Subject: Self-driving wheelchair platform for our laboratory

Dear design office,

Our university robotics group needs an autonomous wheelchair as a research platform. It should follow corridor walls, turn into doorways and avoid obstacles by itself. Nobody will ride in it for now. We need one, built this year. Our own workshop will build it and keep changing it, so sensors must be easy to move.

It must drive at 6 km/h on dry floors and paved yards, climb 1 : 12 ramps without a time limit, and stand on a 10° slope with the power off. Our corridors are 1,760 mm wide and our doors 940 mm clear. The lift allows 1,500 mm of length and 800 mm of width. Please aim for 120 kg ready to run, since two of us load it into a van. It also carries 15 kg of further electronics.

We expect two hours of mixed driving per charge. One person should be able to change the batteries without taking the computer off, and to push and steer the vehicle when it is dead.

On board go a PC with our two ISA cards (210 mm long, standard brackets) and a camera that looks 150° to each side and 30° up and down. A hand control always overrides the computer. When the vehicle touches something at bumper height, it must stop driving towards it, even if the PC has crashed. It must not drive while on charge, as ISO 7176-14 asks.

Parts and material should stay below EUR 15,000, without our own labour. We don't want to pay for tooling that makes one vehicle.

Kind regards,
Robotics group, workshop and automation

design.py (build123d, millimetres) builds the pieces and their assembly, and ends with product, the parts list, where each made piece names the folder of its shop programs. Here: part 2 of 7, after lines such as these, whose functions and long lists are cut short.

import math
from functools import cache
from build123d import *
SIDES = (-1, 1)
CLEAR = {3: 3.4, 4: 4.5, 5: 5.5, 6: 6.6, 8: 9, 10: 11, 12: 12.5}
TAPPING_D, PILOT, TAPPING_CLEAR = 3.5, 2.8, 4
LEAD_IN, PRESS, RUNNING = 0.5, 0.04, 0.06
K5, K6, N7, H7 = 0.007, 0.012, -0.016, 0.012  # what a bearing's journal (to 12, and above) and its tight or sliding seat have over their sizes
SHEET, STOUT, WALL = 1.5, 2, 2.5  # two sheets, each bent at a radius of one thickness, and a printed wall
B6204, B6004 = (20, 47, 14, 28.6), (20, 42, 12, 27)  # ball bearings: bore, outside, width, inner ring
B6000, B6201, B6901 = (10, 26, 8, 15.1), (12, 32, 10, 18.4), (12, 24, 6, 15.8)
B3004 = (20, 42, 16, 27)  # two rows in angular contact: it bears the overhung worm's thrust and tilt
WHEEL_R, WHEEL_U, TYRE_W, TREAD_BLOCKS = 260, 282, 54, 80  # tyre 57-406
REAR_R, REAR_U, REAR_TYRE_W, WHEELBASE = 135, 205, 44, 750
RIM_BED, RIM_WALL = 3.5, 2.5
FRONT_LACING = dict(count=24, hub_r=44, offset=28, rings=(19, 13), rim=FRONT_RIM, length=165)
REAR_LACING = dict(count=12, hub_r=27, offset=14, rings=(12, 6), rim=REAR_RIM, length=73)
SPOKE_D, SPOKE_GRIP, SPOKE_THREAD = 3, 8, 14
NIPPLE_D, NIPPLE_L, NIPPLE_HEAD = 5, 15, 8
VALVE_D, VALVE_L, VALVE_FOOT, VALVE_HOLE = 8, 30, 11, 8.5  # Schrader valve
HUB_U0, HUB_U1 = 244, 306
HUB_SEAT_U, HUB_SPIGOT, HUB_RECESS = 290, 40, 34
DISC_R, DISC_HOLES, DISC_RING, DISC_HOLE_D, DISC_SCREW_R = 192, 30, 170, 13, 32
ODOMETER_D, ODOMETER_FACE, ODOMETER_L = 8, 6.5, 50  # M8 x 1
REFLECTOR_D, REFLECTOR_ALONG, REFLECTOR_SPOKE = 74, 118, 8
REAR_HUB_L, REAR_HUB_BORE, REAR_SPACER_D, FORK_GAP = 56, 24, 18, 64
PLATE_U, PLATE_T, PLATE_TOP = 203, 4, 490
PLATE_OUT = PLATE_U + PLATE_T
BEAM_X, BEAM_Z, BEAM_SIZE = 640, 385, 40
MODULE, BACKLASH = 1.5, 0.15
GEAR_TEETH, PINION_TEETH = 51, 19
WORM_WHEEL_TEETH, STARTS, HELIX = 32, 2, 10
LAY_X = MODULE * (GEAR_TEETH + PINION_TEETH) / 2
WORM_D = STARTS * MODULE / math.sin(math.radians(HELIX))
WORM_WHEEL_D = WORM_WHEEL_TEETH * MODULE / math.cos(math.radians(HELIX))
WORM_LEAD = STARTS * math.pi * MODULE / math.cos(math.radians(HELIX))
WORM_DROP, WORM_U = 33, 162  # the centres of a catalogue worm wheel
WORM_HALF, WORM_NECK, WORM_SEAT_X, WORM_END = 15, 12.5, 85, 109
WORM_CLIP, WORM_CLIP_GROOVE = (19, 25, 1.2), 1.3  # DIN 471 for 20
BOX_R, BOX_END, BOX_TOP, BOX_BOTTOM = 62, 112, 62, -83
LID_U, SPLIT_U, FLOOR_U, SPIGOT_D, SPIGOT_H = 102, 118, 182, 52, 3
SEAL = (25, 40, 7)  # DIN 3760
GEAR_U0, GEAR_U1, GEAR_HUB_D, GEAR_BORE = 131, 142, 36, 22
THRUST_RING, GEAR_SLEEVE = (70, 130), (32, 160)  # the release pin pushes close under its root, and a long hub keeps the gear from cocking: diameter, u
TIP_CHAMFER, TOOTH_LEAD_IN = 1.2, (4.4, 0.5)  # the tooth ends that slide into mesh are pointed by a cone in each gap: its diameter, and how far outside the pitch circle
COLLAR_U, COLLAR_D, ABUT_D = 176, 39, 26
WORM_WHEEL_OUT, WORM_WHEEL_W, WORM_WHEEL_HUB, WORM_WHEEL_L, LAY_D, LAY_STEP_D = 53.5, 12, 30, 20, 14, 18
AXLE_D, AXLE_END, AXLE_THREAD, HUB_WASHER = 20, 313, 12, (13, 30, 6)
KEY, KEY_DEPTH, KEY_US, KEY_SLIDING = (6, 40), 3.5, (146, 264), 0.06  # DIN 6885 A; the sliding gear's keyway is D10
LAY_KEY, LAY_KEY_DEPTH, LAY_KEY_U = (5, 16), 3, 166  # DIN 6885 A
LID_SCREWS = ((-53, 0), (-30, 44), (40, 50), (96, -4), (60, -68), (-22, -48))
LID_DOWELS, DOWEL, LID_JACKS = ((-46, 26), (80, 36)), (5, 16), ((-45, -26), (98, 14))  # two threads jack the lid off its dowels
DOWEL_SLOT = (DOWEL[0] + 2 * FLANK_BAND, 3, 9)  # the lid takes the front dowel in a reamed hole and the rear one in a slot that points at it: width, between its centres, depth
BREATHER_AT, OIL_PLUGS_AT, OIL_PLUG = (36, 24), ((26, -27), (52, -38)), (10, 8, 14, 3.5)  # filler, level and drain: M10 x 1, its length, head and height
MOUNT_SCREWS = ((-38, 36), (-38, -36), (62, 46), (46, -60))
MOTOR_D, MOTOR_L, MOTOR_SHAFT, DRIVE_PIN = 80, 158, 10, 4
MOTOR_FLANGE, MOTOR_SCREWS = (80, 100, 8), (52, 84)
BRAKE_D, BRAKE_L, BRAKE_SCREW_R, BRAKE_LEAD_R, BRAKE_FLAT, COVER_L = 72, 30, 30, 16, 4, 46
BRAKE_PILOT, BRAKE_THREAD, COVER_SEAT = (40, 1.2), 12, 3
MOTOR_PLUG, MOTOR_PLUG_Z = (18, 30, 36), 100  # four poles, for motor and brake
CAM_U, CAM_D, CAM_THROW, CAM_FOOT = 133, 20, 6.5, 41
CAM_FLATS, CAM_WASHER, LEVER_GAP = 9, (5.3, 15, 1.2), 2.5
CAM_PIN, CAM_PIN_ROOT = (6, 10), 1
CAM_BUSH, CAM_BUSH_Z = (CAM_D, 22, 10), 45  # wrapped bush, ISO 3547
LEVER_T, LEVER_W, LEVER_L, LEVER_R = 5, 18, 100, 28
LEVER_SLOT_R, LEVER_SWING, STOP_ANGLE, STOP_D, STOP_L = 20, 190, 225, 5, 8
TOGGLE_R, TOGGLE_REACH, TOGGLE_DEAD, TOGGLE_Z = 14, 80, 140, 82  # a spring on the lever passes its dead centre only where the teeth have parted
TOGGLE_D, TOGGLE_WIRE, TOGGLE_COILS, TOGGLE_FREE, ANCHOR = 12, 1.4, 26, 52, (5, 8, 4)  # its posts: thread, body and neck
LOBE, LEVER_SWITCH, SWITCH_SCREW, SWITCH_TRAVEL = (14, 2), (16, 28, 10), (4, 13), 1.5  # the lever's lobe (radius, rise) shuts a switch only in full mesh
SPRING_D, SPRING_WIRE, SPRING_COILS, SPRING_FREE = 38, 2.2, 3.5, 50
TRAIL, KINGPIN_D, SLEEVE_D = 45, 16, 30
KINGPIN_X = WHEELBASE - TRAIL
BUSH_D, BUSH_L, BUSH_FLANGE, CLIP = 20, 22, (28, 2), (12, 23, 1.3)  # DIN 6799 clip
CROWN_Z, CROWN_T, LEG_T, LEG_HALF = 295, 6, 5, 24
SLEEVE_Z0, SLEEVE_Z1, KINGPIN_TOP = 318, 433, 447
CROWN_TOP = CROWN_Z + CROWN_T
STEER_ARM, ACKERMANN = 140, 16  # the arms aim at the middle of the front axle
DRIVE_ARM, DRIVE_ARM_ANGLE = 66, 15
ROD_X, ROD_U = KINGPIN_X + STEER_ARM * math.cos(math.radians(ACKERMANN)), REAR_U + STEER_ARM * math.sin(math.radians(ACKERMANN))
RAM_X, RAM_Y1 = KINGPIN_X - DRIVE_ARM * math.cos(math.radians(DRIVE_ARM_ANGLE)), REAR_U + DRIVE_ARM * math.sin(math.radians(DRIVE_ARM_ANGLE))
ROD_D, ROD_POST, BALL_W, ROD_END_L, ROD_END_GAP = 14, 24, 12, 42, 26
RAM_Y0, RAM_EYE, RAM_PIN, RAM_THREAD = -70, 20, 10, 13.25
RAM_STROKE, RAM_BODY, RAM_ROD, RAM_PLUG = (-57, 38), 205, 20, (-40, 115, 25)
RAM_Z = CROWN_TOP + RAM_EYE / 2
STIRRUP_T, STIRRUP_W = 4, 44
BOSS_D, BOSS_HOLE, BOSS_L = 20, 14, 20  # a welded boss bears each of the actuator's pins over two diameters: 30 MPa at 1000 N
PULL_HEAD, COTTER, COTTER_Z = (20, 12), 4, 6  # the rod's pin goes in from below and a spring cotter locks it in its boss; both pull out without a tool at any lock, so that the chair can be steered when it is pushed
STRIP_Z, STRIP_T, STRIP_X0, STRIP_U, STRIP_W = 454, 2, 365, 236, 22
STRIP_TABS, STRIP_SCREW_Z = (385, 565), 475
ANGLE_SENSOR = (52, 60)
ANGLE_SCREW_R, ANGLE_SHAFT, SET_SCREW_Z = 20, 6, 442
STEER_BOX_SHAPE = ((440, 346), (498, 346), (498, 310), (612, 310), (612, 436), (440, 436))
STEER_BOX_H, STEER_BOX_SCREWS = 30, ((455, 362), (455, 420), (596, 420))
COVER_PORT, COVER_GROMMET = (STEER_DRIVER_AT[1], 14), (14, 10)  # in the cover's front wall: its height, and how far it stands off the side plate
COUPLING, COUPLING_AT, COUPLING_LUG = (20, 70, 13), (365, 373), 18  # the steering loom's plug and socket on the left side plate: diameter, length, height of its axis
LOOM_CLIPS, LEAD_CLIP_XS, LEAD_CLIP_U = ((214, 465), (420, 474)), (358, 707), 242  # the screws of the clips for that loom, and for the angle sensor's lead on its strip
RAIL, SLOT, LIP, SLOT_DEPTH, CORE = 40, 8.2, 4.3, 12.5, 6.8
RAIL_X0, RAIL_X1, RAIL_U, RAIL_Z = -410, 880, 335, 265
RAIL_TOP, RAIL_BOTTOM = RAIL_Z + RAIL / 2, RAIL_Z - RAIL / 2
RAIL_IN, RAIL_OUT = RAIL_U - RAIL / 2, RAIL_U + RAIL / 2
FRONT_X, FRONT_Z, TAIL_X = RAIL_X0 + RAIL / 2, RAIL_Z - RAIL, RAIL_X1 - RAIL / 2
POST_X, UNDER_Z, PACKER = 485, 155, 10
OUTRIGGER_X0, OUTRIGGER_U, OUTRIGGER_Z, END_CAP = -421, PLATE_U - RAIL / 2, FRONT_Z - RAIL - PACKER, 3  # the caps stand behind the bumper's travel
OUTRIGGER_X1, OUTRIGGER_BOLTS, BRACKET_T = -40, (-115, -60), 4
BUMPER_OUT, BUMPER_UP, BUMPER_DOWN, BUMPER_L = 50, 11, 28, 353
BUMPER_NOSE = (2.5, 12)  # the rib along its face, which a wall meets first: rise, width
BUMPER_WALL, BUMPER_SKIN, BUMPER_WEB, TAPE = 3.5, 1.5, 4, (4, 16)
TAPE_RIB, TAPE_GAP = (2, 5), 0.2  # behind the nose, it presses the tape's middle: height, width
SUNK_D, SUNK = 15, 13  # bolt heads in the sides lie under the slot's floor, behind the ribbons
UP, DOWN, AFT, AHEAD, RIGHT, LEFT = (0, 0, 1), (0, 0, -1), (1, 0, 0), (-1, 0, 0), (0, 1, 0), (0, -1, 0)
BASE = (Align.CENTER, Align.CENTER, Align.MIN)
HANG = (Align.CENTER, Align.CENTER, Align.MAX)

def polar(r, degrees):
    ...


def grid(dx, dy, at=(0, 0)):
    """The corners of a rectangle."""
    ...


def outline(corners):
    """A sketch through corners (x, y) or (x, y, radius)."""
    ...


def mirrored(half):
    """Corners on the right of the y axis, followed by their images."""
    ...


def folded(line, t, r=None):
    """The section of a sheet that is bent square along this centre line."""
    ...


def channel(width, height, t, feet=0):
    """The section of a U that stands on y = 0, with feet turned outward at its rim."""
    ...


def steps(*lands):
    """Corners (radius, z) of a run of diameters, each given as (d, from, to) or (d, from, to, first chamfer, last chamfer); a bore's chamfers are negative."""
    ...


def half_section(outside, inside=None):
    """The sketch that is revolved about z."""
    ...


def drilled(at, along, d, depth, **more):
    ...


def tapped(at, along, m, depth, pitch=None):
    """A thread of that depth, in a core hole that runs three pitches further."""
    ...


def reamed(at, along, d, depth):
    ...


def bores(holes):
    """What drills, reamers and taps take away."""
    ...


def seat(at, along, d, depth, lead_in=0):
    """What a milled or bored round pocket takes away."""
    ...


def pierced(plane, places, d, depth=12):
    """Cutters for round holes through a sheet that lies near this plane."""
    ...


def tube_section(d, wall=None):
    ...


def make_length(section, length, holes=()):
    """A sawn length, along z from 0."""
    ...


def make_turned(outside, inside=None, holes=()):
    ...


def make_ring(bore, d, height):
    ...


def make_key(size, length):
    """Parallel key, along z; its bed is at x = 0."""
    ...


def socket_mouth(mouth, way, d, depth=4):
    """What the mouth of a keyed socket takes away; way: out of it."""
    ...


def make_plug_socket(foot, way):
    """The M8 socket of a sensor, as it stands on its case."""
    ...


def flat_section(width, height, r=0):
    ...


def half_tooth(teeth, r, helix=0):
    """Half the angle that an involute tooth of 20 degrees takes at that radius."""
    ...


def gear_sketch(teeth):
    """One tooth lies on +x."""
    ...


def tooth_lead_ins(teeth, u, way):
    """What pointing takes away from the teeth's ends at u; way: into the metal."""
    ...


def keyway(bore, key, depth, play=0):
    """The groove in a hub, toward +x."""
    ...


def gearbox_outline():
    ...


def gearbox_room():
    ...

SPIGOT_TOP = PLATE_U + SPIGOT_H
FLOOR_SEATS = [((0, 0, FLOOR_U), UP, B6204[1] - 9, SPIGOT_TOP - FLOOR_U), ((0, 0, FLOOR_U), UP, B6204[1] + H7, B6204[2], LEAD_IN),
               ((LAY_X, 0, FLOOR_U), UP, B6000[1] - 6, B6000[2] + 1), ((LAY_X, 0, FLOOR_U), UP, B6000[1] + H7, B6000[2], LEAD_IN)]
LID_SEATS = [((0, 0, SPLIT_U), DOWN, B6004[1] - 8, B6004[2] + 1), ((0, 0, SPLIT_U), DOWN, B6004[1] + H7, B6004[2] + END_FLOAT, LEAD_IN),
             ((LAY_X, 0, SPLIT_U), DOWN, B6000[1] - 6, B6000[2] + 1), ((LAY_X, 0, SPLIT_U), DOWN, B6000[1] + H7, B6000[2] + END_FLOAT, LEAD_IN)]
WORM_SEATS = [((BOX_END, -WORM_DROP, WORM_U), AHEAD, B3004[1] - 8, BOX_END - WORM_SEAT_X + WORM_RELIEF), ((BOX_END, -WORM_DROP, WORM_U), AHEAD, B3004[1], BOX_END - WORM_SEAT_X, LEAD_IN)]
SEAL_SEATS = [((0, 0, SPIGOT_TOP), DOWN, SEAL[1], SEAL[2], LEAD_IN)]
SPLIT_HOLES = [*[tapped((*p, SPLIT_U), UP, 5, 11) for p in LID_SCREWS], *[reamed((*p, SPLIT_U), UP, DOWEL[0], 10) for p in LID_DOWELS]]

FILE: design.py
MOUNT_HOLES = [tapped((*p, PLATE_U), DOWN, 8, 18) for p in MOUNT_SCREWS]
MOTOR_HOLES = [tapped((BOX_END, y, u), AHEAD, 6, 14) for u, y in grid(*MOTOR_SCREWS, (WORM_U, -WORM_DROP))]
CAM_SHOULDER = BOX_TOP - B6901[2]
CAM_SEATS = [((0, BOX_TOP, CAM_U), LEFT, CAM_D + 0.6, BOX_TOP - CAM_FOOT + 1), ((0, BOX_TOP, CAM_U), LEFT, CAM_BUSH[1] + H7, BOX_TOP - CAM_BUSH_Z, 0),
             ((0, BOX_TOP, CAM_U), LEFT, B6901[1] + H7, B6901[2], LEAD_IN)]
# On the housing's top, from the cam's axis: inward and ahead
STOP_AT, TOGGLE_AT = polar(LEVER_SLOT_R, STOP_ANGLE), polar(TOGGLE_REACH, 360 - TOGGLE_DEAD)
SWITCH_FACE = LEVER_R + LOBE[1] + 3
SWITCH_SCREWS = [(-SWITCH_FACE - LEVER_SWITCH[0] / 2, -SWITCH_SCREW[0] - k * SWITCH_SCREW[1]) for k in range(2)]
CAM_HOLES = [tapped((-ahead, BOX_TOP, CAM_U - inward), LEFT, m, 9) for (inward, ahead), m in ((STOP_AT, 4), (TOGGLE_AT, ANCHOR[0]), *[(p, 3) for p in SWITCH_SCREWS])]
LID_HOLES = [*[drilled((*p, SPLIT_U), DOWN, CLEAR[5], 19) for p in LID_SCREWS], reamed((*LID_DOWELS[0], SPLIT_U), DOWN, DOWEL[0], 10)]
DOWEL_LINE = (Vector(LID_DOWELS[1]) - Vector(LID_DOWELS[0])).normalized()
DOWEL_SLOT_ENDS = [tuple(Vector(LID_DOWELS[1]) + DOWEL_LINE * s * DOWEL_SLOT[1] / 2) for s in SIDES]
LID_THREADS = [*[tapped((*p, LID_U), UP, OIL_PLUG[0], SPLIT_U - LID_U + 2, pitch=1) for p in (BREATHER_AT, *OIL_PLUGS_AT)], *[tapped((*p, LID_U), UP, 5, SPLIT_U - LID_U + 2) for p in LID_JACKS]]


@cache
def make_gear_housing(side):
    with BuildPart() as part:
        extrude(Plane.XY.offset(SPLIT_U) * gearbox_outline(), PLATE_U - SPLIT_U)
        revolve(half_section(steps((SPIGOT_D, PLATE_U, SPIGOT_TOP, 0, LEAD_IN))), Axis.Z)
        extrude(Plane.XY.offset(SPLIT_U) * gearbox_room(), FLOOR_U - SPLIT_U, mode=Mode.SUBTRACT)
        for pocket in FLOOR_SEATS + SEAL_SEATS + WORM_SEATS + CAM_SEATS:
            add(seat(*pocket), mode=Mode.SUBTRACT)
        add(bores(SPLIT_HOLES + MOUNT_HOLES + MOTOR_HOLES + CAM_HOLES), mode=Mode.SUBTRACT)
        if side > 0:
            mirror(about=Plane.XZ, mode=Mode.REPLACE)
    return part.part


@cache
def make_gear_lid(side):
    with BuildPart() as part:
        extrude(Plane.XY.offset(LID_U) * gearbox_outline(), SPLIT_U - LID_U)
        for pocket in LID_SEATS:
            add(seat(*pocket), mode=Mode.SUBTRACT)
        add(bores(LID_HOLES + LID_THREADS), mode=Mode.SUBTRACT)
        with BuildSketch(Plane.XY.offset(SPLIT_U)):
            SlotCenterPoint(LID_DOWELS[1], DOWEL_SLOT_ENDS[1], DOWEL_SLOT[0])
        extrude(amount=-DOWEL_SLOT[2], mode=Mode.SUBTRACT)
        if side > 0:
            mirror(about=Plane.XZ, mode=Mode.REPLACE)
    return part.part


def make_oil_plug():
    """With its sealing ring; z = 0 lies on the lid."""
    d, length, head, height = OIL_PLUG
    with BuildPart() as part:
        revolve(half_section(steps((d, -length, 0, LEAD_IN, 0), (head, 0, height, 0, LEAD_IN))), Axis.Z)
        with BuildSketch(Plane.XY.offset(height)):
            RegularPolygon(d / 4, 6, major_radius=False)
        extrude(amount=-d / 2, mode=Mode.SUBTRACT)
    return part.part


def make_breather():
    d, length, head, height = OIL_PLUG
    with BuildPart() as part:
        revolve(half_section(steps((d, -length, 0, LEAD_IN, 0), (d - 1, 0, 7), (head - 1, 7, 12, 0, 1))), Axis.Z)
        with BuildSketch():
            RegularPolygon(head / 2, 6, major_radius=False)
        extrude(amount=5)
    return part.part


OUTPUT_SHAFT = steps((B6004[0] + K6, SPLIT_U - B6004[2], SPLIT_U, LEAD_IN, 0), (GEAR_BORE - RUNNING, SPLIT_U, COLLAR_U, 0.3, 0), (COLLAR_D, COLLAR_U, FLOOR_U - 2, LEAD_IN, LEAD_IN), (ABUT_D, FLOOR_U - 2, FLOOR_U),
                     (AXLE_D + K6, FLOOR_U, FLOOR_U + B6204[2]), (AXLE_D - RUNNING, FLOOR_U + B6204[2], HUB_SEAT_U - 4, 0, LEAD_IN), (AXLE_THREAD, HUB_SEAT_U - 4, AXLE_END, 0, 1.2))
KEY_BEDS = (GEAR_BORE / 2 - KEY_DEPTH, AXLE_D / 2 - KEY_DEPTH)


def make_output_shaft():
    with BuildPart() as part:
        revolve(half_section(OUTPUT_SHAFT), Axis.Z)
        with Locations(*[(bed, 0, u) for bed, u in zip(KEY_BEDS, KEY_US)]):
            add(make_key(*KEY), mode=Mode.SUBTRACT)
    return part.part


GEAR_TIP = MODULE * (GEAR_TEETH + 2)
GEAR_BLANK = steps((ABUT_D, SPLIT_U, SPLIT_U + 1), (GEAR_HUB_D, SPLIT_U + 1, THRUST_RING[1], LEAD_IN, 0), (THRUST_RING[0], THRUST_RING[1], GEAR_U0),
                   (GEAR_TIP, GEAR_U0, GEAR_U1, TIP_CHAMFER, 0), (GEAR_SLEEVE[0], GEAR_U1, GEAR_SLEEVE[1], 0, LEAD_IN))
GEAR_INSIDE = steps((GEAR_BORE, SPLIT_U, GEAR_SLEEVE[1], -0.3, -0.3))


def make_output_gear():
    with BuildPart() as part:
        extrude(Plane.XY.offset(GEAR_U0) * gear_sketch(GEAR_TEETH), GEAR_U1 - GEAR_U0)
        add(tooth_lead_ins(GEAR_TEETH, GEAR_U0, UP), mode=Mode.SUBTRACT)
        revolve(half_section([(r, z) for r, z in GEAR_BLANK if r <= THRUST_RING[0] / 2]), Axis.Z)
        revolve(half_section(GEAR_INSIDE), Axis.Z, mode=Mode.SUBTRACT)
        extrude(keyway(GEAR_BORE, KEY[0], KEY_DEPTH, KEY_SLIDING), GEAR_SLEEVE[1], mode=Mode.SUBTRACT)
    return part.part


WORM_WHEEL_U, PINION_U = WORM_U - WORM_WHEEL_W / 2, GEAR_U0 - 1


def pinion_shaft(tip, bevel=0):
    return steps((B6000[0] + K5, SPLIT_U - B6000[2], SPLIT_U, LEAD_IN, 0), (LAY_D, SPLIT_U, PINION_U), (tip, PINION_U, GEAR_U1, 0, bevel), (LAY_STEP_D, GEAR_U1, WORM_WHEEL_U),
                 (LAY_D + PRESS, WORM_WHEEL_U, FLOOR_U, 0, 0.3), (B6000[0] + K5, FLOOR_U, FLOOR_U + B6000[2], 0, LEAD_IN))


def make_pinion_shaft():
    with BuildPart() as part:
        extrude(Plane.XY.offset(PINION_U) * gear_sketch(PINION_TEETH), GEAR_U1 - PINION_U)
        add(tooth_lead_ins(PINION_TEETH, GEAR_U1, DOWN), mode=Mode.SUBTRACT)
        revolve(half_section(pinion_shaft(LAY_STEP_D + 2)), Axis.Z)
        with Locations((LAY_D / 2 - LAY_KEY_DEPTH, 0, LAY_KEY_U)):
            add(make_key(*LAY_KEY), mode=Mode.SUBTRACT)
    return part.part


WORM_WHEEL_INSIDE = steps((LAY_D, 0, WORM_WHEEL_L, -LEAD_IN, -0.3))
HOB_OVERSIZE = 1.4  # the wheel's gaps are swept round an oversize hob, against the worm's diameter


def make_worm_wheel():
    """Throated: each gap follows the worm's thread, so that the flanks meet along a line. 250 MPa at the rated torque and 380 at the peak, against 425 (ISO 14521)."""
    pitch, middle, hob, lead = WORM_WHEEL_D / 2, WORM_WHEEL_W / 2, HOB_OVERSIZE * WORM_D / 2, HOB_OVERSIZE * WORM_LEAD
    centres = WORM_DROP - WORM_D / 2 + hob
    flank = [polar(r, 180 / WORM_WHEEL_TEETH - half_tooth(WORM_WHEEL_TEETH, r, HELIX)) for r in (pitch + k * MODULE for k in (-1.25, -0.6, 0, 0.6, 1.25))]
    flanks = [[(centres - x, s * y) for x, y in flank] for s in SIDES]
    with BuildPart() as gap:
        with BuildSketch(Plane.XZ):
            with BuildLine():
                for points in flanks:
                    Spline(*points)
                Line(flanks[0][0], flanks[1][0])
                (x, y0), (_, y1) = flanks[0][-1], flanks[1][-1]
                Polyline((x, y0), (x - MODULE, y0), (x - MODULE, y1), (x, y1))
            make_face()
        sweep(path=Edge.make_helix(lead, lead / 2, hob), is_frenet=True)
    on_rim = Plane((centres, 0, middle), x_dir=AHEAD, z_dir=RIGHT).location * Pos(0, 0, -lead / 4) * Rot(0, 0, -90)
    with BuildPart() as part:
        with BuildSketch(Plane.XZ):
            add(outline([(0, 0), *steps((WORM_WHEEL_OUT, 0, WORM_WHEEL_W, LEAD_IN, LEAD_IN), (WORM_WHEEL_HUB, WORM_WHEEL_W, WORM_WHEEL_L)), (0, WORM_WHEEL_L)]))
            with Locations((WORM_DROP, middle)):
                Circle(WORM_D / 2 - MODULE, mode=Mode.SUBTRACT)
        revolve(axis=Axis.Z)
        with PolarLocations(0, WORM_WHEEL_TEETH, 180 / WORM_WHEEL_TEETH):
            add(on_rim * gap.part, mode=Mode.SUBTRACT)
        revolve(half_section(WORM_WHEEL_INSIDE), Axis.Z, mode=Mode.SUBTRACT)
        extrude(keyway(LAY_D, LAY_KEY[0], LAY_KEY_DEPTH), WORM_WHEEL_L, mode=Mode.SUBTRACT)
    return part.part


# The worm lies along z, with z = 0 under the worm wheel
WORM_TIP, WORM_ROOT = B3004[0] - 0.2, round(WORM_D - 2.5 * MODULE, 1)  # its tips are cut down so that the bearing passes over them
WORM_SEAT, WORM_L = WORM_SEAT_X - LAY_X, WORM_END - LAY_X
WORM_GROOVE = (WORM_LEAD / STARTS / 2 - 2.5 * MODULE * math.tan(math.radians(20)) + 0.3, 40)  # width at the root, angle
WORM_BEVEL, WORM_NECK_END, WORM_JOURNAL = (WORM_TIP - WORM_ROOT) / 2, WORM_SEAT - 8, WORM_SEAT - 4
WORM_BLANK = steps((WORM_TIP, -WORM_HALF, WORM_HALF, WORM_BEVEL, WORM_BEVEL), (WORM_NECK, WORM_HALF, WORM_NECK_END), (WORM_TIP, WORM_NECK_END, WORM_JOURNAL),
                   (B3004[0] + K6, WORM_JOURNAL, WORM_SEAT + B3004[2], 0.25, 0), (ABUT_D, WORM_SEAT + B3004[2], WORM_L, 0, LEAD_IN))
WORM_SOCKET, WORM_SLOT = drilled((0, 0, WORM_L), DOWN, MOTOR_SHAFT + 0.2, 12), (DRIVE_PIN + 0.2, 7)


def make_worm():
    root, reach = WORM_GROOVE[0] / 2, (WORM_TIP - WORM_ROOT) / 2 + 0.3
    mouth = root + reach * math.tan(math.radians(WORM_GROOVE[1] / 2))
    with BuildPart() as groove:
        sweep(Plane.XZ * outline([(WORM_ROOT / 2, -root), (WORM_ROOT / 2 + reach, -mouth), (WORM_ROOT / 2 + reach, mouth), (WORM_ROOT / 2, root)]),
              Edge.make_helix(WORM_LEAD, WORM_LEAD, WORM_D / 2), is_frenet=True)
    with BuildPart() as part:
        revolve(half_section(WORM_BLANK), Axis.Z)
        for k in range(-3 * STARTS, 2 * STARTS):
            with Locations((0, 0, k * WORM_LEAD / STARTS)):
                add(groove.part, mode=Mode.SUBTRACT)
        extrude(Plane.XY.offset(WORM_SEAT) * tube_section(ABUT_D, (ABUT_D - WORM_CLIP[0]) / 2), -WORM_CLIP_GROOVE, mode=Mode.SUBTRACT)
        add(bores([WORM_SOCKET]), mode=Mode.SUBTRACT)
        with Locations((0, 0, WORM_L)):
            Box(ABUT_D + 2, *WORM_SLOT, align=HANG, mode=Mode.SUBTRACT)
    return part.part


def make_motor_case():
    """Along z from its flange; the spigot holds the worm's bearing."""
    spigot = BOX_END - WORM_SEAT_X - B3004[2]
    with BuildPart() as part:
        revolve(half_section(steps((B3004[1] - RUNNING, -spigot, 0, LEAD_IN, 0), (MOTOR_D, 0, MOTOR_L - 28), (MOTOR_D - 2, MOTOR_L - 28, MOTOR_L, 0, 1)),
                             steps((32, -spigot, -1), (MOTOR_SHAFT + 0.2, -1, 14), (57, 14, MOTOR_L - 10), (MOTOR_SHAFT + 0.2, MOTOR_L - 10, MOTOR_L))), Axis.Z)
        with BuildSketch():
            RectangleRounded(MOTOR_FLANGE[1], MOTOR_FLANGE[0], 8)
            Circle(MOTOR_D / 2 - 5, mode=Mode.SUBTRACT)
            with Locations(*grid(*MOTOR_SCREWS[::-1])):
                Circle(CLEAR[6] / 2, mode=Mode.SUBTRACT)
        extrude(amount=MOTOR_FLANGE[2])
        with Locations(*[Plane((s * (MOTOR_D / 2 - 4), 0, MOTOR_L - 15), z_dir=(s, 0, 0)) for s in SIDES]):
            Cylinder(9, 10, align=BASE)  # brush caps
        with Locations((0, 0, MOTOR_L)), PolarLocations(BRAKE_SCREW_R, 3):
            Hole(2, BRAKE_THREAD)
        extrude(Plane.XY.offset(MOTOR_L) * tube_section(BRAKE_PILOT[0] - RUNNING, 8), BRAKE_PILOT[1])
        with Locations((MOTOR_D / 2 - 3, 0, MOTOR_PLUG_Z)):
            Box(*MOTOR_PLUG, align=(Align.MIN, Align.CENTER, Align.CENTER))
        add(socket_mouth((MOTOR_D / 2 - 3 + MOTOR_PLUG[0], 0, MOTOR_PLUG_Z), AFT, 20), mode=Mode.SUBTRACT)
    return part.part


def make_armature():
    with BuildPart() as part:
        revolve(half_section(steps((MOTOR_SHAFT, -13, 16, LEAD_IN, 0), (55, 16, MOTOR_L - 40, 6, 6), (30, MOTOR_L - 40, MOTOR_L - 11), (MOTOR_SHAFT, MOTOR_L - 11, MOTOR_L + 14, 0, LEAD_IN))), Axis.Z)
        with Locations((0, 0, -7)):
            Cylinder(DRIVE_PIN / 2, ABUT_D - 2, rotation=(0, 90, 0))
        with Locations((BRAKE_FLAT, 0, MOTOR_L + 1)):
            Box(MOTOR_SHAFT, MOTOR_SHAFT, BRAKE_L, align=(Align.MIN, Align.CENTER, Align.MIN), mode=Mode.SUBTRACT)
    return part.part


BRAKE_SCREWS, COVER_SCREWS = ([polar(BRAKE_SCREW_R, first + 120 * k) for k in range(3)] for first in (0, 60))


def make_brake():
    """It is screwed straight to the motor, on a pilot, and has threads of its own for the cover."""
    pilot = BRAKE_PILOT[1] + 0.3
    with BuildPart() as part:
        revolve(half_section(steps((BRAKE_D, 0, BRAKE_L, LEAD_IN, 1)), steps((BRAKE_PILOT[0], 0, pilot), (22, pilot, 3), (52, 3, 9), (22, 9, BRAKE_L))), Axis.Z)
        with Locations(*BRAKE_SCREWS):
            Hole(CLEAR[4] / 2)
        with Locations(*[(*p, BRAKE_L) for p in COVER_SCREWS]):
            Hole(1.5, 8)
    return part.part


def make_brake_disc():
    """Its hub slides on the flat of the motor's tail."""
    with BuildPart() as part:
        revolve(half_section(steps((20, 1, 3.2), (50, 3.2, 8.8), (20, 8.8, 13)), steps((MOTOR_SHAFT, 1, 13))), Axis.Z)
        with Locations((BRAKE_FLAT, 0, 1)):
            Box(2, 8, 12, align=(Align.MIN, Align.CENTER, Align.MIN))
    return part.part


def make_brake_cover():
    with BuildPart() as part:
        revolve(half_section([(MOTOR_D / 2 - 1, 0), (MOTOR_D / 2 - 1, COVER_L, 12)]), Axis.Z)
        revolve(half_section([(BRAKE_D / 2 + 0.5, 0), (BRAKE_D / 2 + 0.5, COVER_L - WALL, 12 - WALL)]), Axis.Z, mode=Mode.SUBTRACT)
        with Locations(*[(*p, BRAKE_L) for p in COVER_SCREWS]):
            Cylinder(6.8, 8, align=BASE)
            Hole(CLEAR[3] / 2)
        with Locations(*[(*p, BRAKE_L + COVER_SEAT) for p in COVER_SCREWS]):
            Cylinder(4.2, COVER_L, align=BASE, mode=Mode.SUBTRACT)
        with Locations((BRAKE_LEAD_R, 0, 0)):
            Hole(4)
    return part.part


# Freewheel release: along z from the output axis, its pin toward +x. The cam turns in a PTFE-lined bush close over its pin and a sealed ball bearing, so that the springs always take it to a stop
LEVER_Z = BOX_TOP + LEVER_GAP
CAM_TOP = LEVER_Z + LEVER_T - 0.2
CAM_TIP = CAM_FOOT - CAM_PIN[1]
CAM_BLANK = steps((CAM_D - RUNNING, CAM_TIP, CAM_SHOULDER - 0.5), (B6901[3] - 0.8, CAM_SHOULDER - 0.5, CAM_SHOULDER), (B6901[0] + K5, CAM_SHOULDER, BOX_TOP), (B6901[0] - RUNNING, BOX_TOP, CAM_TOP, 0, 0.3))
CAM_HOLE = tapped((0, 0, CAM_TOP), DOWN, 5, 10)


def make_release_cam():
    pin = CAM_PIN[0] / 2
    with BuildPart() as waste:
        revolve(Plane.XZ * outline([(pin - LEAD_IN, CAM_TIP), (pin, CAM_TIP + LEAD_IN), (pin, CAM_FOOT, CAM_PIN_ROOT), (CAM_D, CAM_FOOT), (CAM_D, CAM_TIP)]), Axis.Z)
    with BuildPart() as part:
        revolve(half_section(CAM_BLANK), Axis.Z)
        with Locations((CAM_THROW, 0, 0)):
            add(waste.part, mode=Mode.SUBTRACT)
        with Locations((0, 0, LEVER_Z)), GridLocations(CAM_FLATS + CAM_D, 0, 2, 1):
            Box(CAM_D, CAM_D, LEVER_T, align=BASE, mode=Mode.SUBTRACT)
        add(bores([CAM_HOLE]), mode=Mode.SUBTRACT)
    return part.part


def make_cam_bush():
    bore, d, length = CAM_BUSH
    return make_turned(steps((d + PRESS, 0, length, 0.4, 0.4)), steps((bore, 0, length, -0.3, -0.3)))


LEVER_HOLES = [tapped((0, LEVER_L, LEVER_T), DOWN, 5, LEVER_T + 2), tapped((-TOGGLE_R, 0, LEVER_T), DOWN, ANCHOR[0], LEVER_T + 2)]


def make_release_lever(holes=LEVER_HOLES):
    """The ends of its slot stop it in mesh, and 10 degrees past the cam's dead centre."""
    play = 0.2
    trim = math.degrees(play / LEVER_SLOT_R)
    with BuildSketch() as eye:
        Circle(B6901[0] / 2 + 0.05)
        Rectangle(CAM_FLATS + 0.1, CAM_D, mode=Mode.INTERSECT)
    with BuildPart() as part:
        with BuildSketch():
            Circle(LEVER_R)
            SlotCenterPoint((0, (LEVER_L + LEVER_R / 2) / 2), (0, LEVER_L), LEVER_W)
            with Locations((LOBE[0] - LOBE[1] - LEVER_R, 0)):
                Circle(LOBE[0])
            SlotArc(Edge.make_circle(LEVER_SLOT_R, start_angle=STOP_ANGLE + trim, end_angle=STOP_ANGLE + LEVER_SWING - trim), STOP_D - RUNNING + 2 * play, mode=Mode.SUBTRACT)
            add(eye.sketch, mode=Mode.SUBTRACT)
        extrude(amount=LEVER_T)
        if holes:
            add(bores(holes), mode=Mode.SUBTRACT)
    return part.part


def make_spring_post(foot):
    """A spring anchor whose stud goes into the face at that height; the hook lies in its neck."""
    (stud, body, neck), rise = ANCHOR, TOGGLE_Z - foot
    with BuildPart() as part:
        revolve(half_section(steps((stud, -LEVER_T, 0, LEAD_IN, 0), (body - 2, 0, rise - 1), (neck, rise - 1, rise + 1), (body - 2, rise + 1, rise + 3, 0, LEAD_IN))), Axis.Z)
        with BuildSketch():
            RegularPolygon(body / 2, 6, major_radius=False)
        extrude(amount=4)
    return part.part


TOGGLE_WAY = Vector(*TOGGLE_AT) - Vector(-TOGGLE_R, 0)
TOGGLE_L = round(TOGGLE_WAY.length - ANCHOR[1] + 2, 1)


def make_lever_spring():
    return make_ring(TOGGLE_D - 2 * TOGGLE_WIRE, TOGGLE_D, TOGGLE_L)


def make_lever_switch():
    """z = 0 is its middle, and its plunger points along +x from x = 0."""
    width, length, height = LEVER_SWITCH
    with BuildPart() as part:
        with Locations((-width / 2, 5 - length / 2, 0)):
            Box(width, length, height)
        with Locations(*[(x + SWITCH_FACE, y) for x, y in SWITCH_SCREWS]):
            Hole(CLEAR[3] / 2)
        add(seat((0, 0, 0), AHEAD, 4.1, 5.5), mode=Mode.SUBTRACT)
        add(socket_mouth((-width / 2, 5 - length, 0), LEFT, 6, 3), mode=Mode.SUBTRACT)
    return part.part


def make_switch_plunger():
    """As the lobe presses it; z = 0 is its tip."""
    with BuildPart() as part:
        with Locations((0, 0, -2)):
            Sphere(2)
            Cylinder(2, 5.5, align=HANG)
    return part.part


def make_mesh_spring():
    return make_ring(SPRING_D - 2 * SPRING_WIRE, SPRING_D, COLLAR_U - GEAR_U1)


SLEEVE_L = HUB_U0 - STOUT - FLOOR_U - B6204[2]
SEAL_SLEEVE = steps((SEAL[0], 0, SLEEVE_L, LEAD_IN, LEAD_IN)), steps((AXLE_D, 0, SLEEVE_L, -0.3, -0.3))


def make_seal_sleeve():
    return make_turned(*SEAL_SLEEVE)


def make_shaft_seal():
    return make_turned(steps((SEAL[1], 0, SEAL[2])), steps((SEAL[1] - 4, 0, SEAL[2] - 2), (SEAL[0], SEAL[2] - 2, SEAL[2])))


ODOMETER_PLUG = (0, 0, -ODOMETER_L), DOWN


def make_odometer_switch():
    """z = 0 is the sensing face."""
    with BuildPart() as part:
        revolve(half_section(steps((ODOMETER_D, -ODOMETER_L, -3), (ODOMETER_FACE, -3, 0))), Axis.Z)
        add(make_plug_socket(*ODOMETER_PLUG))
    return part.part


# Wheels: along z, outward, from the wheel's middle

def spoke_lines(count, hub_r, offset, rings, rim, length):
    """For each spoke: where it leaves the hub, its direction, and how far it is to the rim's bed."""
    lines, bed = [], rim["r"] + RIM_BED
    for k in range(count):
        angle, lean = 360 * k / count, (1, 1, -1, -1)[k % 4]
        sweep_back = math.degrees(math.acos(offset / bed) - math.acos(offset / hub_r))
        start = Vector(*polar(hub_r, angle + lean * sweep_back), rings[lean < 0] * SIDES[k % 2])
        run = Vector(*polar(bed, angle), 0) - start
        lines.append((start, run.normalized(), run.length))
    return lines


def hub_holes(lacing):
    return [tapped(start, -way, SPOKE_D, SPOKE_GRIP + 1) | {"clear": 3} for start, way, _ in spoke_lines(**lacing)]


def valve_seat(lacing):
    """On the rim's bed, midway between two spokes; z points to the tread."""
    way = Vector(*polar(1, -180 / lacing["count"]), 0)
    return Plane(way * (lacing["rim"]["r"] + RIM_BED), z_dir=way)


def rim_holes(lacing):
    valve = valve_seat(lacing)
    return [*[drilled(start + way * run, -way, NIPPLE_D + 0.2, RIM_BED + 2, countersink=NIPPLE_HEAD, clear=1) for start, way, run in spoke_lines(**lacing)],
            drilled(valve.origin, -valve.z_dir, VALVE_HOLE, RIM_BED + 2, clear=1)]


def bead_seat(r, width, depth):
    return r + 0.45 * depth + 1.5


def rim_section(r, width, depth):
    """Corners (across, radius)."""
    w, shoulder = width / 2, 0.45 * depth
    return mirrored([(w - 8, r), (w, r + shoulder), (w, r + depth), (w - RIM_WALL, r + depth), (w - RIM_WALL, r + shoulder + 1.5), (w - 8.5, r + RIM_BED)])


def make_rim(lacing):
    """A rolled hoop, butt-welded and dressed flush between two spokes, opposite the valve."""
    with BuildPart() as part:
        revolve(Plane.XZ * outline([(r, z) for z, r in rim_section(**lacing["rim"])]), Axis.Z)
        add(bores(rim_holes(lacing)), mode=Mode.SUBTRACT)
    return part.part


def make_tyre(radius, width, rim, blocks=0):
    w, seat, lip = rim["width"] / 2 - RIM_WALL, bead_seat(**rim), rim["r"] + rim["depth"]
    middle = radius - width / 2
    with BuildPart() as part:
        with BuildSketch(Plane.XZ):
            with Locations((middle, 0)):
                Circle(width / 2)
            with Locations((lip / 2, 0)):
                Rectangle(lip, width, mode=Mode.SUBTRACT)
            with Locations(((seat + middle) / 2, 0)):
                Rectangle(middle - seat, 2 * w)
            with Locations((middle, 0)):
                Circle(width / 2 - 6, mode=Mode.SUBTRACT)
                with PolarLocations(width / 2, 2, -9, 36):
                    Rectangle(4, 2, mode=Mode.SUBTRACT)
            with Locations((seat + 2, 0)):
                Rectangle(4, 2 * w)
        revolve(axis=Axis.Z)
        if blocks:
            with Locations(*[(0, 0, s * 0.33 * width) for s in SIDES]), PolarLocations(radius - 3, blocks):
                Box(12, 6, 0.33 * width, mode=Mode.SUBTRACT)
    return part.part


def make_spoke(lacing):
    return make_length(tube_section(SPOKE_D), lacing["length"])


def make_nipple():
    return make_turned([*steps((NIPPLE_D, -NIPPLE_L, (NIPPLE_D - NIPPLE_HEAD) / 2)), (NIPPLE_HEAD / 2, 0), (NIPPLE_D / 2, 1.5)], steps((SPOKE_D, -NIPPLE_L, 1.5)))


def make_valve(rim):
    foot = bead_seat(**rim) - rim["r"] - RIM_BED
    return make_turned(steps((VALVE_D, -VALVE_L, 0, LEAD_IN, 0), (VALVE_FOOT, 0, foot)))


HUB_Z0, HUB_Z1, HUB_SEAT_Z = HUB_U0 - WHEEL_U, HUB_U1 - WHEEL_U, HUB_SEAT_U - WHEEL_U
DRIVE_HUB = (steps((HUB_SPIGOT, HUB_Z0 - STOUT, HUB_Z0, 0.3, 0), (2 * FRONT_LACING["hub_r"], HUB_Z0, HUB_Z1, 1, 1)),
             steps((AXLE_D, HUB_Z0 - STOUT, HUB_SEAT_Z, -LEAD_IN, 0), (HUB_RECESS, HUB_SEAT_Z, HUB_Z1, 0, -1)))
DISC_SCREWS = [polar(DISC_SCREW_R, 45 + 90 * k) for k in range(4)]
DRIVE_HUB_HOLES = hub_holes(FRONT_LACING) + [tapped((*p, HUB_Z0), UP, 5, 10) for p in DISC_SCREWS]


def make_drive_hub():
    with BuildPart() as part:
        revolve(half_section(*DRIVE_HUB), Axis.Z)
        extrude(keyway(AXLE_D, KEY[0], KEY_DEPTH), HUB_U1 - HUB_U0, both=True, mode=Mode.SUBTRACT)
        add(bores(DRIVE_HUB_HOLES), mode=Mode.SUBTRACT)
    return part.part


def make_odometer_disc():
    with BuildPart() as part:
        with BuildSketch():
            Circle(DISC_R)
            Circle(HUB_SPIGOT / 2 + 0.1, mode=Mode.SUBTRACT)
            with PolarLocations(DISC_RING, DISC_HOLES):
                Circle(DISC_HOLE_D / 2, mode=Mode.SUBTRACT)
            with Locations(*DISC_SCREWS):
                Circle(CLEAR[5] / 2, mode=Mode.SUBTRACT)
        extrude(amount=SHEET)
    return part.part


def make_reflector():
    """It clips on a spoke that runs along x."""
    with BuildPart() as part:
        revolve(half_section(steps((14, -4, 9), (REFLECTOR_D, 9, 14, 0, 2))), Axis.Z)
        Cylinder(SPOKE_D / 2, 20, rotation=(0, 90, 0), mode=Mode.SUBTRACT)
        Box(20, SPOKE_D - 0.7, 5, align=HANG, mode=Mode.SUBTRACT)
    return part.part


REAR_HALF, REAR_SEAT = REAR_HUB_L / 2, REAR_HUB_L / 2 - B6201[2]
REAR_HUB = (steps((B6201[1] + 10, -REAR_HALF, -REAR_SEAT - 1, 1, 0), (2 * REAR_LACING["hub_r"], -REAR_SEAT - 1, REAR_SEAT + 1, 1, 1), (B6201[1] + 10, REAR_SEAT + 1, REAR_HALF, 0, 1)),
            steps((B6201[1] + N7, -REAR_HALF, -REAR_SEAT, -LEAD_IN, 0), (REAR_HUB_BORE, -REAR_SEAT, REAR_SEAT), (B6201[1] + N7, REAR_SEAT, REAR_HALF, 0, -LEAD_IN)))


def make_rear_hub():
    return make_turned(*REAR_HUB, hub_holes(REAR_LACING))


def spacer(d, bore, length):
    return steps((d, 0, length, 0.3, 0.3)), steps((bore, 0, length))

HUB_SPACER, AXLE_SPACER = spacer(REAR_SPACER_D, 12.2, 2 * REAR_SEAT), spacer(REAR_SPACER_D, 12.2, FORK_GAP / 2 - REAR_HALF)
ROD_SPACER = spacer(16, 8.2, ROD_POST)


def make_hub_spacer():
    return make_turned(*HUB_SPACER)


def make_axle_spacer():
    return make_turned(*AXLE_SPACER)


def make_rod_spacer():
    return make_turned(*ROD_SPACER)


# Steering: x from the kingpin

SLEEVE_H = SLEEVE_Z1 - SLEEVE_Z0
KINGPIN_SLEEVE = steps((SLEEVE_D, 0, SLEEVE_H, LEAD_IN, LEAD_IN)), steps((BUSH_D, 0, SLEEVE_H, -LEAD_IN, -LEAD_IN))
BUSH = steps((BUSH_FLANGE[0], -BUSH_FLANGE[1], 0, 0.3, 0), (BUSH_D + PRESS, 0, BUSH_L - BUSH_FLANGE[1], 0, LEAD_IN)), steps((KINGPIN_D, -BUSH_FLANGE[1], BUSH_L - BUSH_FLANGE[1], -LEAD_IN, -0.3))
THRUST_Z, CLIP_Z = SLEEVE_Z0 - BUSH_FLANGE[1], SLEEVE_Z1 + BUSH_FLANGE[1] + 0.15
KINGPIN = steps((KINGPIN_D - 0.2, CROWN_Z, CROWN_TOP, LEAD_IN, 0), (BUSH_FLANGE[0], CROWN_TOP, THRUST_Z, 0, LEAD_IN), (KINGPIN_D - 0.08, THRUST_Z, KINGPIN_TOP, 0, 1))
KINGPIN_HOLES = [drilled((0, 0, KINGPIN_TOP), DOWN, ANGLE_SHAFT + 0.1, 10), tapped((KINGPIN_D / 2, 0, SET_SCREW_Z), AHEAD, 4, 7.5) | {"depth": 9}]
CLIP_GROOVE = CLIP[2] + 0.2


def make_kingpin_sleeve():
    return make_turned(*KINGPIN_SLEEVE)


def make_kingpin_bush():
    return make_turned(*BUSH)


def make_kingpin():
    with BuildPart() as part:
        revolve(half_section(KINGPIN), Axis.Z)
        extrude(Plane.XY.offset(CLIP_Z) * tube_section(KINGPIN_D + 2, (KINGPIN_D + 2 - CLIP[0]) / 2), CLIP_GROOVE, mode=Mode.SUBTRACT)
        add(bores(KINGPIN_HOLES), mode=Mode.SUBTRACT)
    return part.part


def make_clip(bore, d, t, mouth):
    with BuildPart() as part:
        with BuildSketch():
            add(tube_section(d, (d - bore) / 2))
            with Locations((d / 2, 0)):
                Rectangle(d, mouth, mode=Mode.SUBTRACT)
        extrude(amount=t)
    return part.part


def make_fork_crown():
    """The right one; turned over, it is the left one."""
    rod, ram = polar(STEER_ARM, ACKERMANN), polar(DRIVE_ARM, 180 - DRIVE_ARM_ANGLE)
    with BuildPart() as part:
        with BuildSketch():
            RectangleRounded(2 * LEG_HALF + 10, FORK_GAP + 2 * LEG_T + 12, 5)
            for end in (rod, ram):
                SlotCenterPoint((end[0] / 2, end[1] / 2), end, 26)
            fillet([v for v in vertices() if abs(abs(v.X) - LEG_HALF - 5) < 0.01 and abs(v.Y) < FORK_GAP / 2 - 5], 10)
            Circle(KINGPIN_D / 2, mode=Mode.SUBTRACT)
            with Locations(rod):
                Circle(4.1, mode=Mode.SUBTRACT)
            with Locations(ram):
                Circle(BOSS_HOLE / 2, mode=Mode.SUBTRACT)
        extrude(amount=CROWN_T / 2, both=True)
    return part.part


def make_fork_leg():
    with BuildPart() as part:
        with BuildSketch():
            add(outline([(LEG_HALF, CROWN_Z), (-LEG_HALF, CROWN_Z), (-58, 160, 20), (TRAIL - 4, REAR_R - 15), (TRAIL + 4, REAR_R + 15), (-20, 182, 12)]))
            with Locations((TRAIL, REAR_R)):
                Circle(17)
                Circle(6.1, mode=Mode.SUBTRACT)
        extrude(amount=LEG_T / 2, both=True)
    return part.part


TRACK_ROD_L = 2 * (ROD_U - ROD_END_GAP)
TRACK_ROD_HOLES = [tapped((0, 0, 0), UP, 8, 20), tapped((0, 0, TRACK_ROD_L), DOWN, 8, 20)]


def make_track_rod():
    return make_length(tube_section(ROD_D), TRACK_ROD_L, TRACK_ROD_HOLES)


def make_rod_end():
    """ISO 12240-4, size 8; the shank runs along +x."""
    with BuildPart() as part:
        Cylinder(12, 9)
        with Locations(Plane.YZ):
            Cylinder(4, ROD_END_L, align=BASE)
        Sphere(8, mode=Mode.SUBTRACT)
    return part.part


def make_rod_ball():
    with BuildPart() as part:
        Sphere(7.95)
        Box(20, 20, BALL_W, mode=Mode.INTERSECT)
        Hole(4)
    return part.part


EYE_TOP = RAM_Z + RAM_EYE / 2
STIRRUP_Z = EYE_TOP + CROWN_T - STIRRUP_T
STIRRUP_H, STIRRUP_HOLES = BEAM_Z - STIRRUP_Z - 4, [drilled((RAM_X - BEAM_X, 0, 0), UP, BOSS_HOLE, STIRRUP_T + 2)]


def make_stirrup():
    with BuildPart() as part:
        extrude(Plane.XZ * channel(BEAM_SIZE + 2 * STIRRUP_T, STIRRUP_H, STIRRUP_T), STIRRUP_W / 2, both=True)
        add(bores(STIRRUP_HOLES), mode=Mode.SUBTRACT)
    return part.part


PIN_BOSS = steps((BOSS_D, 0, BOSS_L - CROWN_T, LEAD_IN, 0), (BOSS_HOLE - 0.2, BOSS_L - CROWN_T, BOSS_L, 0, 0.3))
COTTER_HOLE = drilled((0, -BOSS_D / 2, COTTER_Z), RIGHT, COTTER + 0.2, BOSS_D + 2)


def make_pin_boss():
    return make_turned(PIN_BOSS, steps((RAM_PIN, 0, BOSS_L, -LEAD_IN, -LEAD_IN)), [COTTER_HOLE])


def make_steering_pin():
    """z = 0 is the underside of its head."""
    (d, height), length = PULL_HEAD, RAM_EYE + BOSS_L
    with BuildPart() as part:
        revolve(half_section(steps((RAM_PIN - RUNNING, -length, 0, 1.5, 0), (d - 4, 0, 2), (d - 8, 2, height - 4), (d, height - 4, height, 1, 1))), Axis.Z)
        add(pierced(Plane.XZ, [(0, -COTTER_Z)], COTTER_HOLE["d"]), mode=Mode.SUBTRACT)
    return part.part


def make_spring_cotter():
    """Its straight leg lies along x, through the boss; the other leg snaps round it."""
    r = (BOSS_D + COTTER) / 2
    with BuildPart() as part:
        with BuildLine() as path:
            Line((18, 0), (-34, 0))
            loop = ThreePointArc((-34, 0), (-42, 8), (-34, 16))
            seat = ThreePointArc(polar(r, 125), (0, r), polar(r, 55))
            Spline(loop @ 1, (-17, 7.5), seat @ 0, tangents=(loop % 1, seat % 0))
            TangentArc(seat @ 1, (18, 11), tangent=seat % 1)
        sweep(Plane((18, 0, 0), z_dir=AHEAD) * tube_section(COTTER), path.wire())
    return part.part


def make_actuator_case():
    """Along y from its rear eye."""
    with BuildPart() as part:
        Cylinder(11, RAM_EYE - 0.4)
        with Locations((0, 16, 0)):
            Box(22, 32, RAM_EYE - 0.4)
        with BuildSketch(Plane.XZ.offset(-30)):
            with Locations((-20, 0)):
                SlotOverall(82, 42)
        extrude(amount=-32)
        with Locations(Plane((0, 60, 0), z_dir=RIGHT)):
            Cylinder(17, RAM_BODY - 60, align=BASE)
        with Locations(Plane((-40, 60, 0), z_dir=RIGHT)):
            Cylinder(19, 80, align=BASE)
        with Locations(RAM_PLUG):
            Cylinder(7, 10, align=HANG)
        add(socket_mouth(RAM_PLUG, UP, 11), mode=Mode.SUBTRACT)
        with Locations(Plane((0, RAM_BODY, 0), z_dir=LEFT)):
            Cylinder(RAM_ROD / 2 + 0.05, RAM_BODY - 36, align=BASE, mode=Mode.SUBTRACT)
        Hole(RAM_PIN / 2)
    return part.part


def make_actuator_rod():
    """Along -y from its eye."""
    with BuildPart() as part:
        with Locations(Plane((0, -5, 0), z_dir=LEFT)):
            Cylinder(RAM_ROD / 2, RAM_Y1 - RAM_Y0 + RAM_STROKE[0] - 41, align=BASE)
        Cylinder(11, RAM_EYE)
        Box(40, 600, RAM_EYE - 0.4, mode=Mode.INTERSECT)
        Hole(RAM_PIN / 2)
    return part.part


ANGLE_SCREWS = [polar(ANGLE_SCREW_R, 120 * k) for k in range(3)]


def make_sensor_strip():
    """On the left side plate, with y = 0 on the middle plane."""
    near, far, half = -STRIP_U, -STRIP_U - STRIP_W, ANGLE_SENSOR[0] / 2 + 4
    with BuildPart() as part:
        with BuildSketch():
            add(outline([(STRIP_X0 - 15, far, 4), (KINGPIN_X + half, far, 8), (KINGPIN_X + half, half - REAR_U, 12), (KINGPIN_X - half, half - REAR_U, 12), (KINGPIN_X - half, near, 6), (STRIP_X0 - 15, near, 4)]))
        extrude(amount=STRIP_T)
        upright = -PLATE_OUT - STRIP_T / 2
        for x in STRIP_TABS:
            extrude(Plane.YZ.offset(x) * folded([(near - 2, STRIP_T / 2), (upright, STRIP_T / 2), (upright, STRIP_SCREW_Z - STRIP_Z + 10)], STRIP_T), 18, both=True)
        add(pierced(Plane.XZ.offset(PLATE_OUT), [(x, STRIP_SCREW_Z - STRIP_Z) for x in STRIP_TABS], CLEAR[4]), mode=Mode.SUBTRACT)
        with Locations(*[(x, -LEAD_CLIP_U) for x in LEAD_CLIP_XS]):
            Hole(PILOT / 2)
        with Locations((KINGPIN_X, -REAR_U)):
            Hole(6)
            with Locations(*ANGLE_SCREWS):
                Hole(CLEAR[3] / 2)
    return part.part


def make_angle_sensor():
    d, h = ANGLE_SENSOR
    with BuildPart() as part:
        revolve(half_section(steps((11.6, -STRIP_T, 0), (d, 0, 0.6 * h, 1, 1), (d - 4, 0.6 * h, 0.66 * h), (d, 0.66 * h, h, 1, 2), (14, h, h + 5, 0, 2))), Axis.Z)
        with Locations((0, 0, -STRIP_T)):
            Cylinder(ANGLE_SHAFT / 2 + 0.05, 30, align=BASE, mode=Mode.SUBTRACT)
        with Locations(*ANGLE_SCREWS):
            Cylinder(1.5, 8, align=BASE, mode=Mode.SUBTRACT)
    return part.part


def make_angle_shaft():
    return make_length(tube_section(ANGLE_SHAFT), STRIP_Z + 29.9 - (KINGPIN_TOP - 8))


def make_steering_cover():
    with BuildPart() as part:
        extrude(outline([(*p, 4) for p in STEER_BOX_SHAPE]), STEER_BOX_H)
        fillet(part.edges().group_by(Axis.Z)[-1], 1.5)
        inward = ((1, 1), (1, 1), (1, 1), (-1, 1), (-1, -1), (1, -1))
        extrude(outline([(x + i * WALL, y + j * WALL, 2) for (x, y), (i, j) in zip(STEER_BOX_SHAPE, inward)]), STEER_BOX_H - WALL, mode=Mode.SUBTRACT)
        with Locations((*STEER_BOX_SHAPE[1], STEER_BOX_H)):
            Box(STEER_BOX_SHAPE[3][0] - STEER_BOX_SHAPE[1][0], 1.5, 0.8, align=(Align.MIN, Align.MAX, Align.MAX), mode=Mode.SUBTRACT)  # the seam above its lower bay
        with Locations(*STEER_BOX_SCREWS):
            Cylinder(6, STEER_BOX_H - 1, align=BASE)
            Hole(CLEAR[4] / 2)
        with Locations(*[(*p, STEER_BOX_H - 4) for p in STEER_BOX_SCREWS]):
            Cylinder(4, 4, align=BASE, mode=Mode.SUBTRACT)
        add(pierced(Plane.YZ.offset(STEER_BOX_SHAPE[0][0]), [COVER_PORT], COVER_GROMMET[0]), mode=Mode.SUBTRACT)
    return part.part


def make_loom_coupling():
    """Along x, on a foot with one lug."""
    d, length, height = COUPLING
    with BuildPart() as part:
        with Locations(Plane((-length / 2, 0, height), z_dir=AFT)):
            add(make_turned(steps((d - 6, 0, 8, 1, 0), (d, 8, length / 2 - 1, 1, 1), (d - 4, length / 2 - 1, length / 2 + 1), (d, length / 2 + 1, length - 8, 1, 1), (d - 6, length - 8, length, 0, 1))))
        Box(12, 12, height, align=BASE)
        with BuildSketch():
            SlotCenterPoint((0, -COUPLING_LUG / 2), (0, -COUPLING_LUG), 12)
            with Locations((0, -COUPLING_LUG)):
                Circle(CLEAR[4] / 2, mode=Mode.SUBTRACT)
        extrude(amount=STOUT)
    return part.part


def make_unit(size, lug, fins=0):
    """A cased electronic unit on a base plate with two lugs."""
    with BuildPart() as part:
        extrude(flat_section(*size[:2], 3), size[2])
        extrude(flat_section(2 * lug + 10, 16, 3), STOUT)
        with GridLocations(2 * lug, 0, 2, 1):
            Hole(CLEAR[4] / 2)
        if fins:
            with Locations((0, 0, size[2])), GridLocations(0, size[1] / (fins + 1), 1, fins):
                Box(0.6 * size[0], 5, 6, align=HANG, mode=Mode.SUBTRACT)
    return part.part


# Perimeter frame

@cache
def rail_section():
    top = RAIL / 2
    slot = outline(mirrored([(4.5, top - SLOT_DEPTH, 0.5), (10, top - LIP - 2.2, 0.5), (10, top - LIP, 0.5), (SLOT / 2, top - LIP), (SLOT / 2, top + 1)]))
    with BuildSketch() as sketch:
        RectangleRounded(RAIL, RAIL, 3)
        with PolarLocations(0, 4):
            add(slot, mode=Mode.SUBTRACT)
        with GridLocations(RAIL - 10, RAIL - 10, 2, 2):
            RectangleRounded(6, 6, 1, mode=Mode.SUBTRACT)
        Circle(CORE / 2, mode=Mode.SUBTRACT)
    return sketch.sketch


def end_thread(z, along):
    return drilled((0, 0, z), along, CORE, 30, tap=8, tap_depth=24)


def cross_bore(z, along):
    return drilled(Vector(0, 0, z) - Vector(along) * (RAIL / 2), along, CLEAR[8], RAIL + 2)


def sunk_bore(z, along):
    return [cross_bore(z, along), cross_bore(z, along) | {"d": SUNK_D, "depth": SUNK, "angle": 180}]


POST_L = RAIL_BOTTOM - UNDER_Z + RAIL / 2
# Length and holes of each kind of profile
PROFILES = {
    "side": (RAIL_X1 - RAIL_X0, [cross_bore(POST_X - RAIL_X0, RIGHT), *sunk_bore(TAIL_X - RAIL_X0, AFT)]),
    "front": (2 * RAIL_OUT, []),
    "cross": (2 * RAIL_IN, [end_thread(0, UP), end_thread(2 * RAIL_IN, DOWN)]),
    "post": (POST_L, [*sunk_bore(RAIL / 2, RIGHT), end_thread(POST_L, DOWN)]),
    "outrigger": (OUTRIGGER_X1 - OUTRIGGER_X0, [cross_bore(FRONT_X - OUTRIGGER_X0, RIGHT)]),
}


def make_profile(kind):
    return make_length(rail_section(), *PROFILES[kind])


def make_end_cap():
    """z = 0 is the profile's end; the peg grips in its core."""
    with BuildPart() as part:
        extrude(flat_section(RAIL, RAIL, 3), -END_CAP)
        fillet(part.edges().group_by(Axis.Z)[0], 2)
        revolve(half_section(steps((CORE + PRESS, 0, 12, 0, 1))), Axis.Z)
    return part.part


PACKER_HOLES = [drilled((0, 0, PACKER), DOWN, CLEAR[10], PACKER + 2)]


def make_packer():
    return make_length(flat_section(RAIL, RAIL, 3), PACKER, PACKER_HOLES)


def make_slot_nut(d):
    """z = 0 is the rail's face; the slot runs along x."""
    with BuildPart() as part:
        extrude(Plane.YZ * outline(mirrored([(4, -LIP - 6), (6.8, -LIP - 3), (6.8, -LIP), (3.9, -LIP), (3.9, -LIP + 1)])), 10, both=True)
        Cylinder(d / 2, RAIL, mode=Mode.SUBTRACT)
    return part.part


def make_angle_bracket():
    """In the corner between z = 0 and x = 0."""
    with BuildPart() as part:
        extrude(Plane.XZ * outline([(0, 0), (RAIL - 2, 0), (RAIL - 2, BRACKET_T), (BRACKET_T, RAIL - 2), (0, RAIL - 2)]), 18, both=True)
        with Locations((BRACKET_T, 0, BRACKET_T)):
            Box(RAIL, 28, RAIL, align=(Align.MIN, Align.CENTER, Align.MIN), mode=Mode.SUBTRACT)
        add(pierced(Plane.XY, [(RAIL / 2, 0)], CLEAR[8]) + pierced(Plane.YZ, [(0, RAIL / 2)], CLEAR[8]), mode=Mode.SUBTRACT)
    return part.part


def slot_foot():
    """The T of a rubber strip; x = 0 is the rail's face."""
    return [(0, -SLOT / 2), (LIP, -SLOT / 2), (LIP, -7), (LIP + 2, -7), (LIP + 2, 7), (LIP, 7), (LIP, SLOT / 2), (0, SLOT / 2)]


BUMPER_Y, BUMPER_HALF, BUMPER_FACE = (BUMPER_UP - BUMPER_DOWN) / 2, (BUMPER_UP + BUMPER_DOWN) / 2, BUMPER_NOSE[0] - BUMPER_OUT
RIB_X = BUMPER_FACE + BUMPER_SKIN + TAPE_RIB[0]
TAPE_X = RIB_X + TAPE_GAP + TAPE[0] / 2


def about_bumper(half):
    """Corners above the bumper's middle, followed by their images."""
    return [(x, BUMPER_Y + s * y, *r) for s in (1, -1) for x, y, *r in half[::s]]
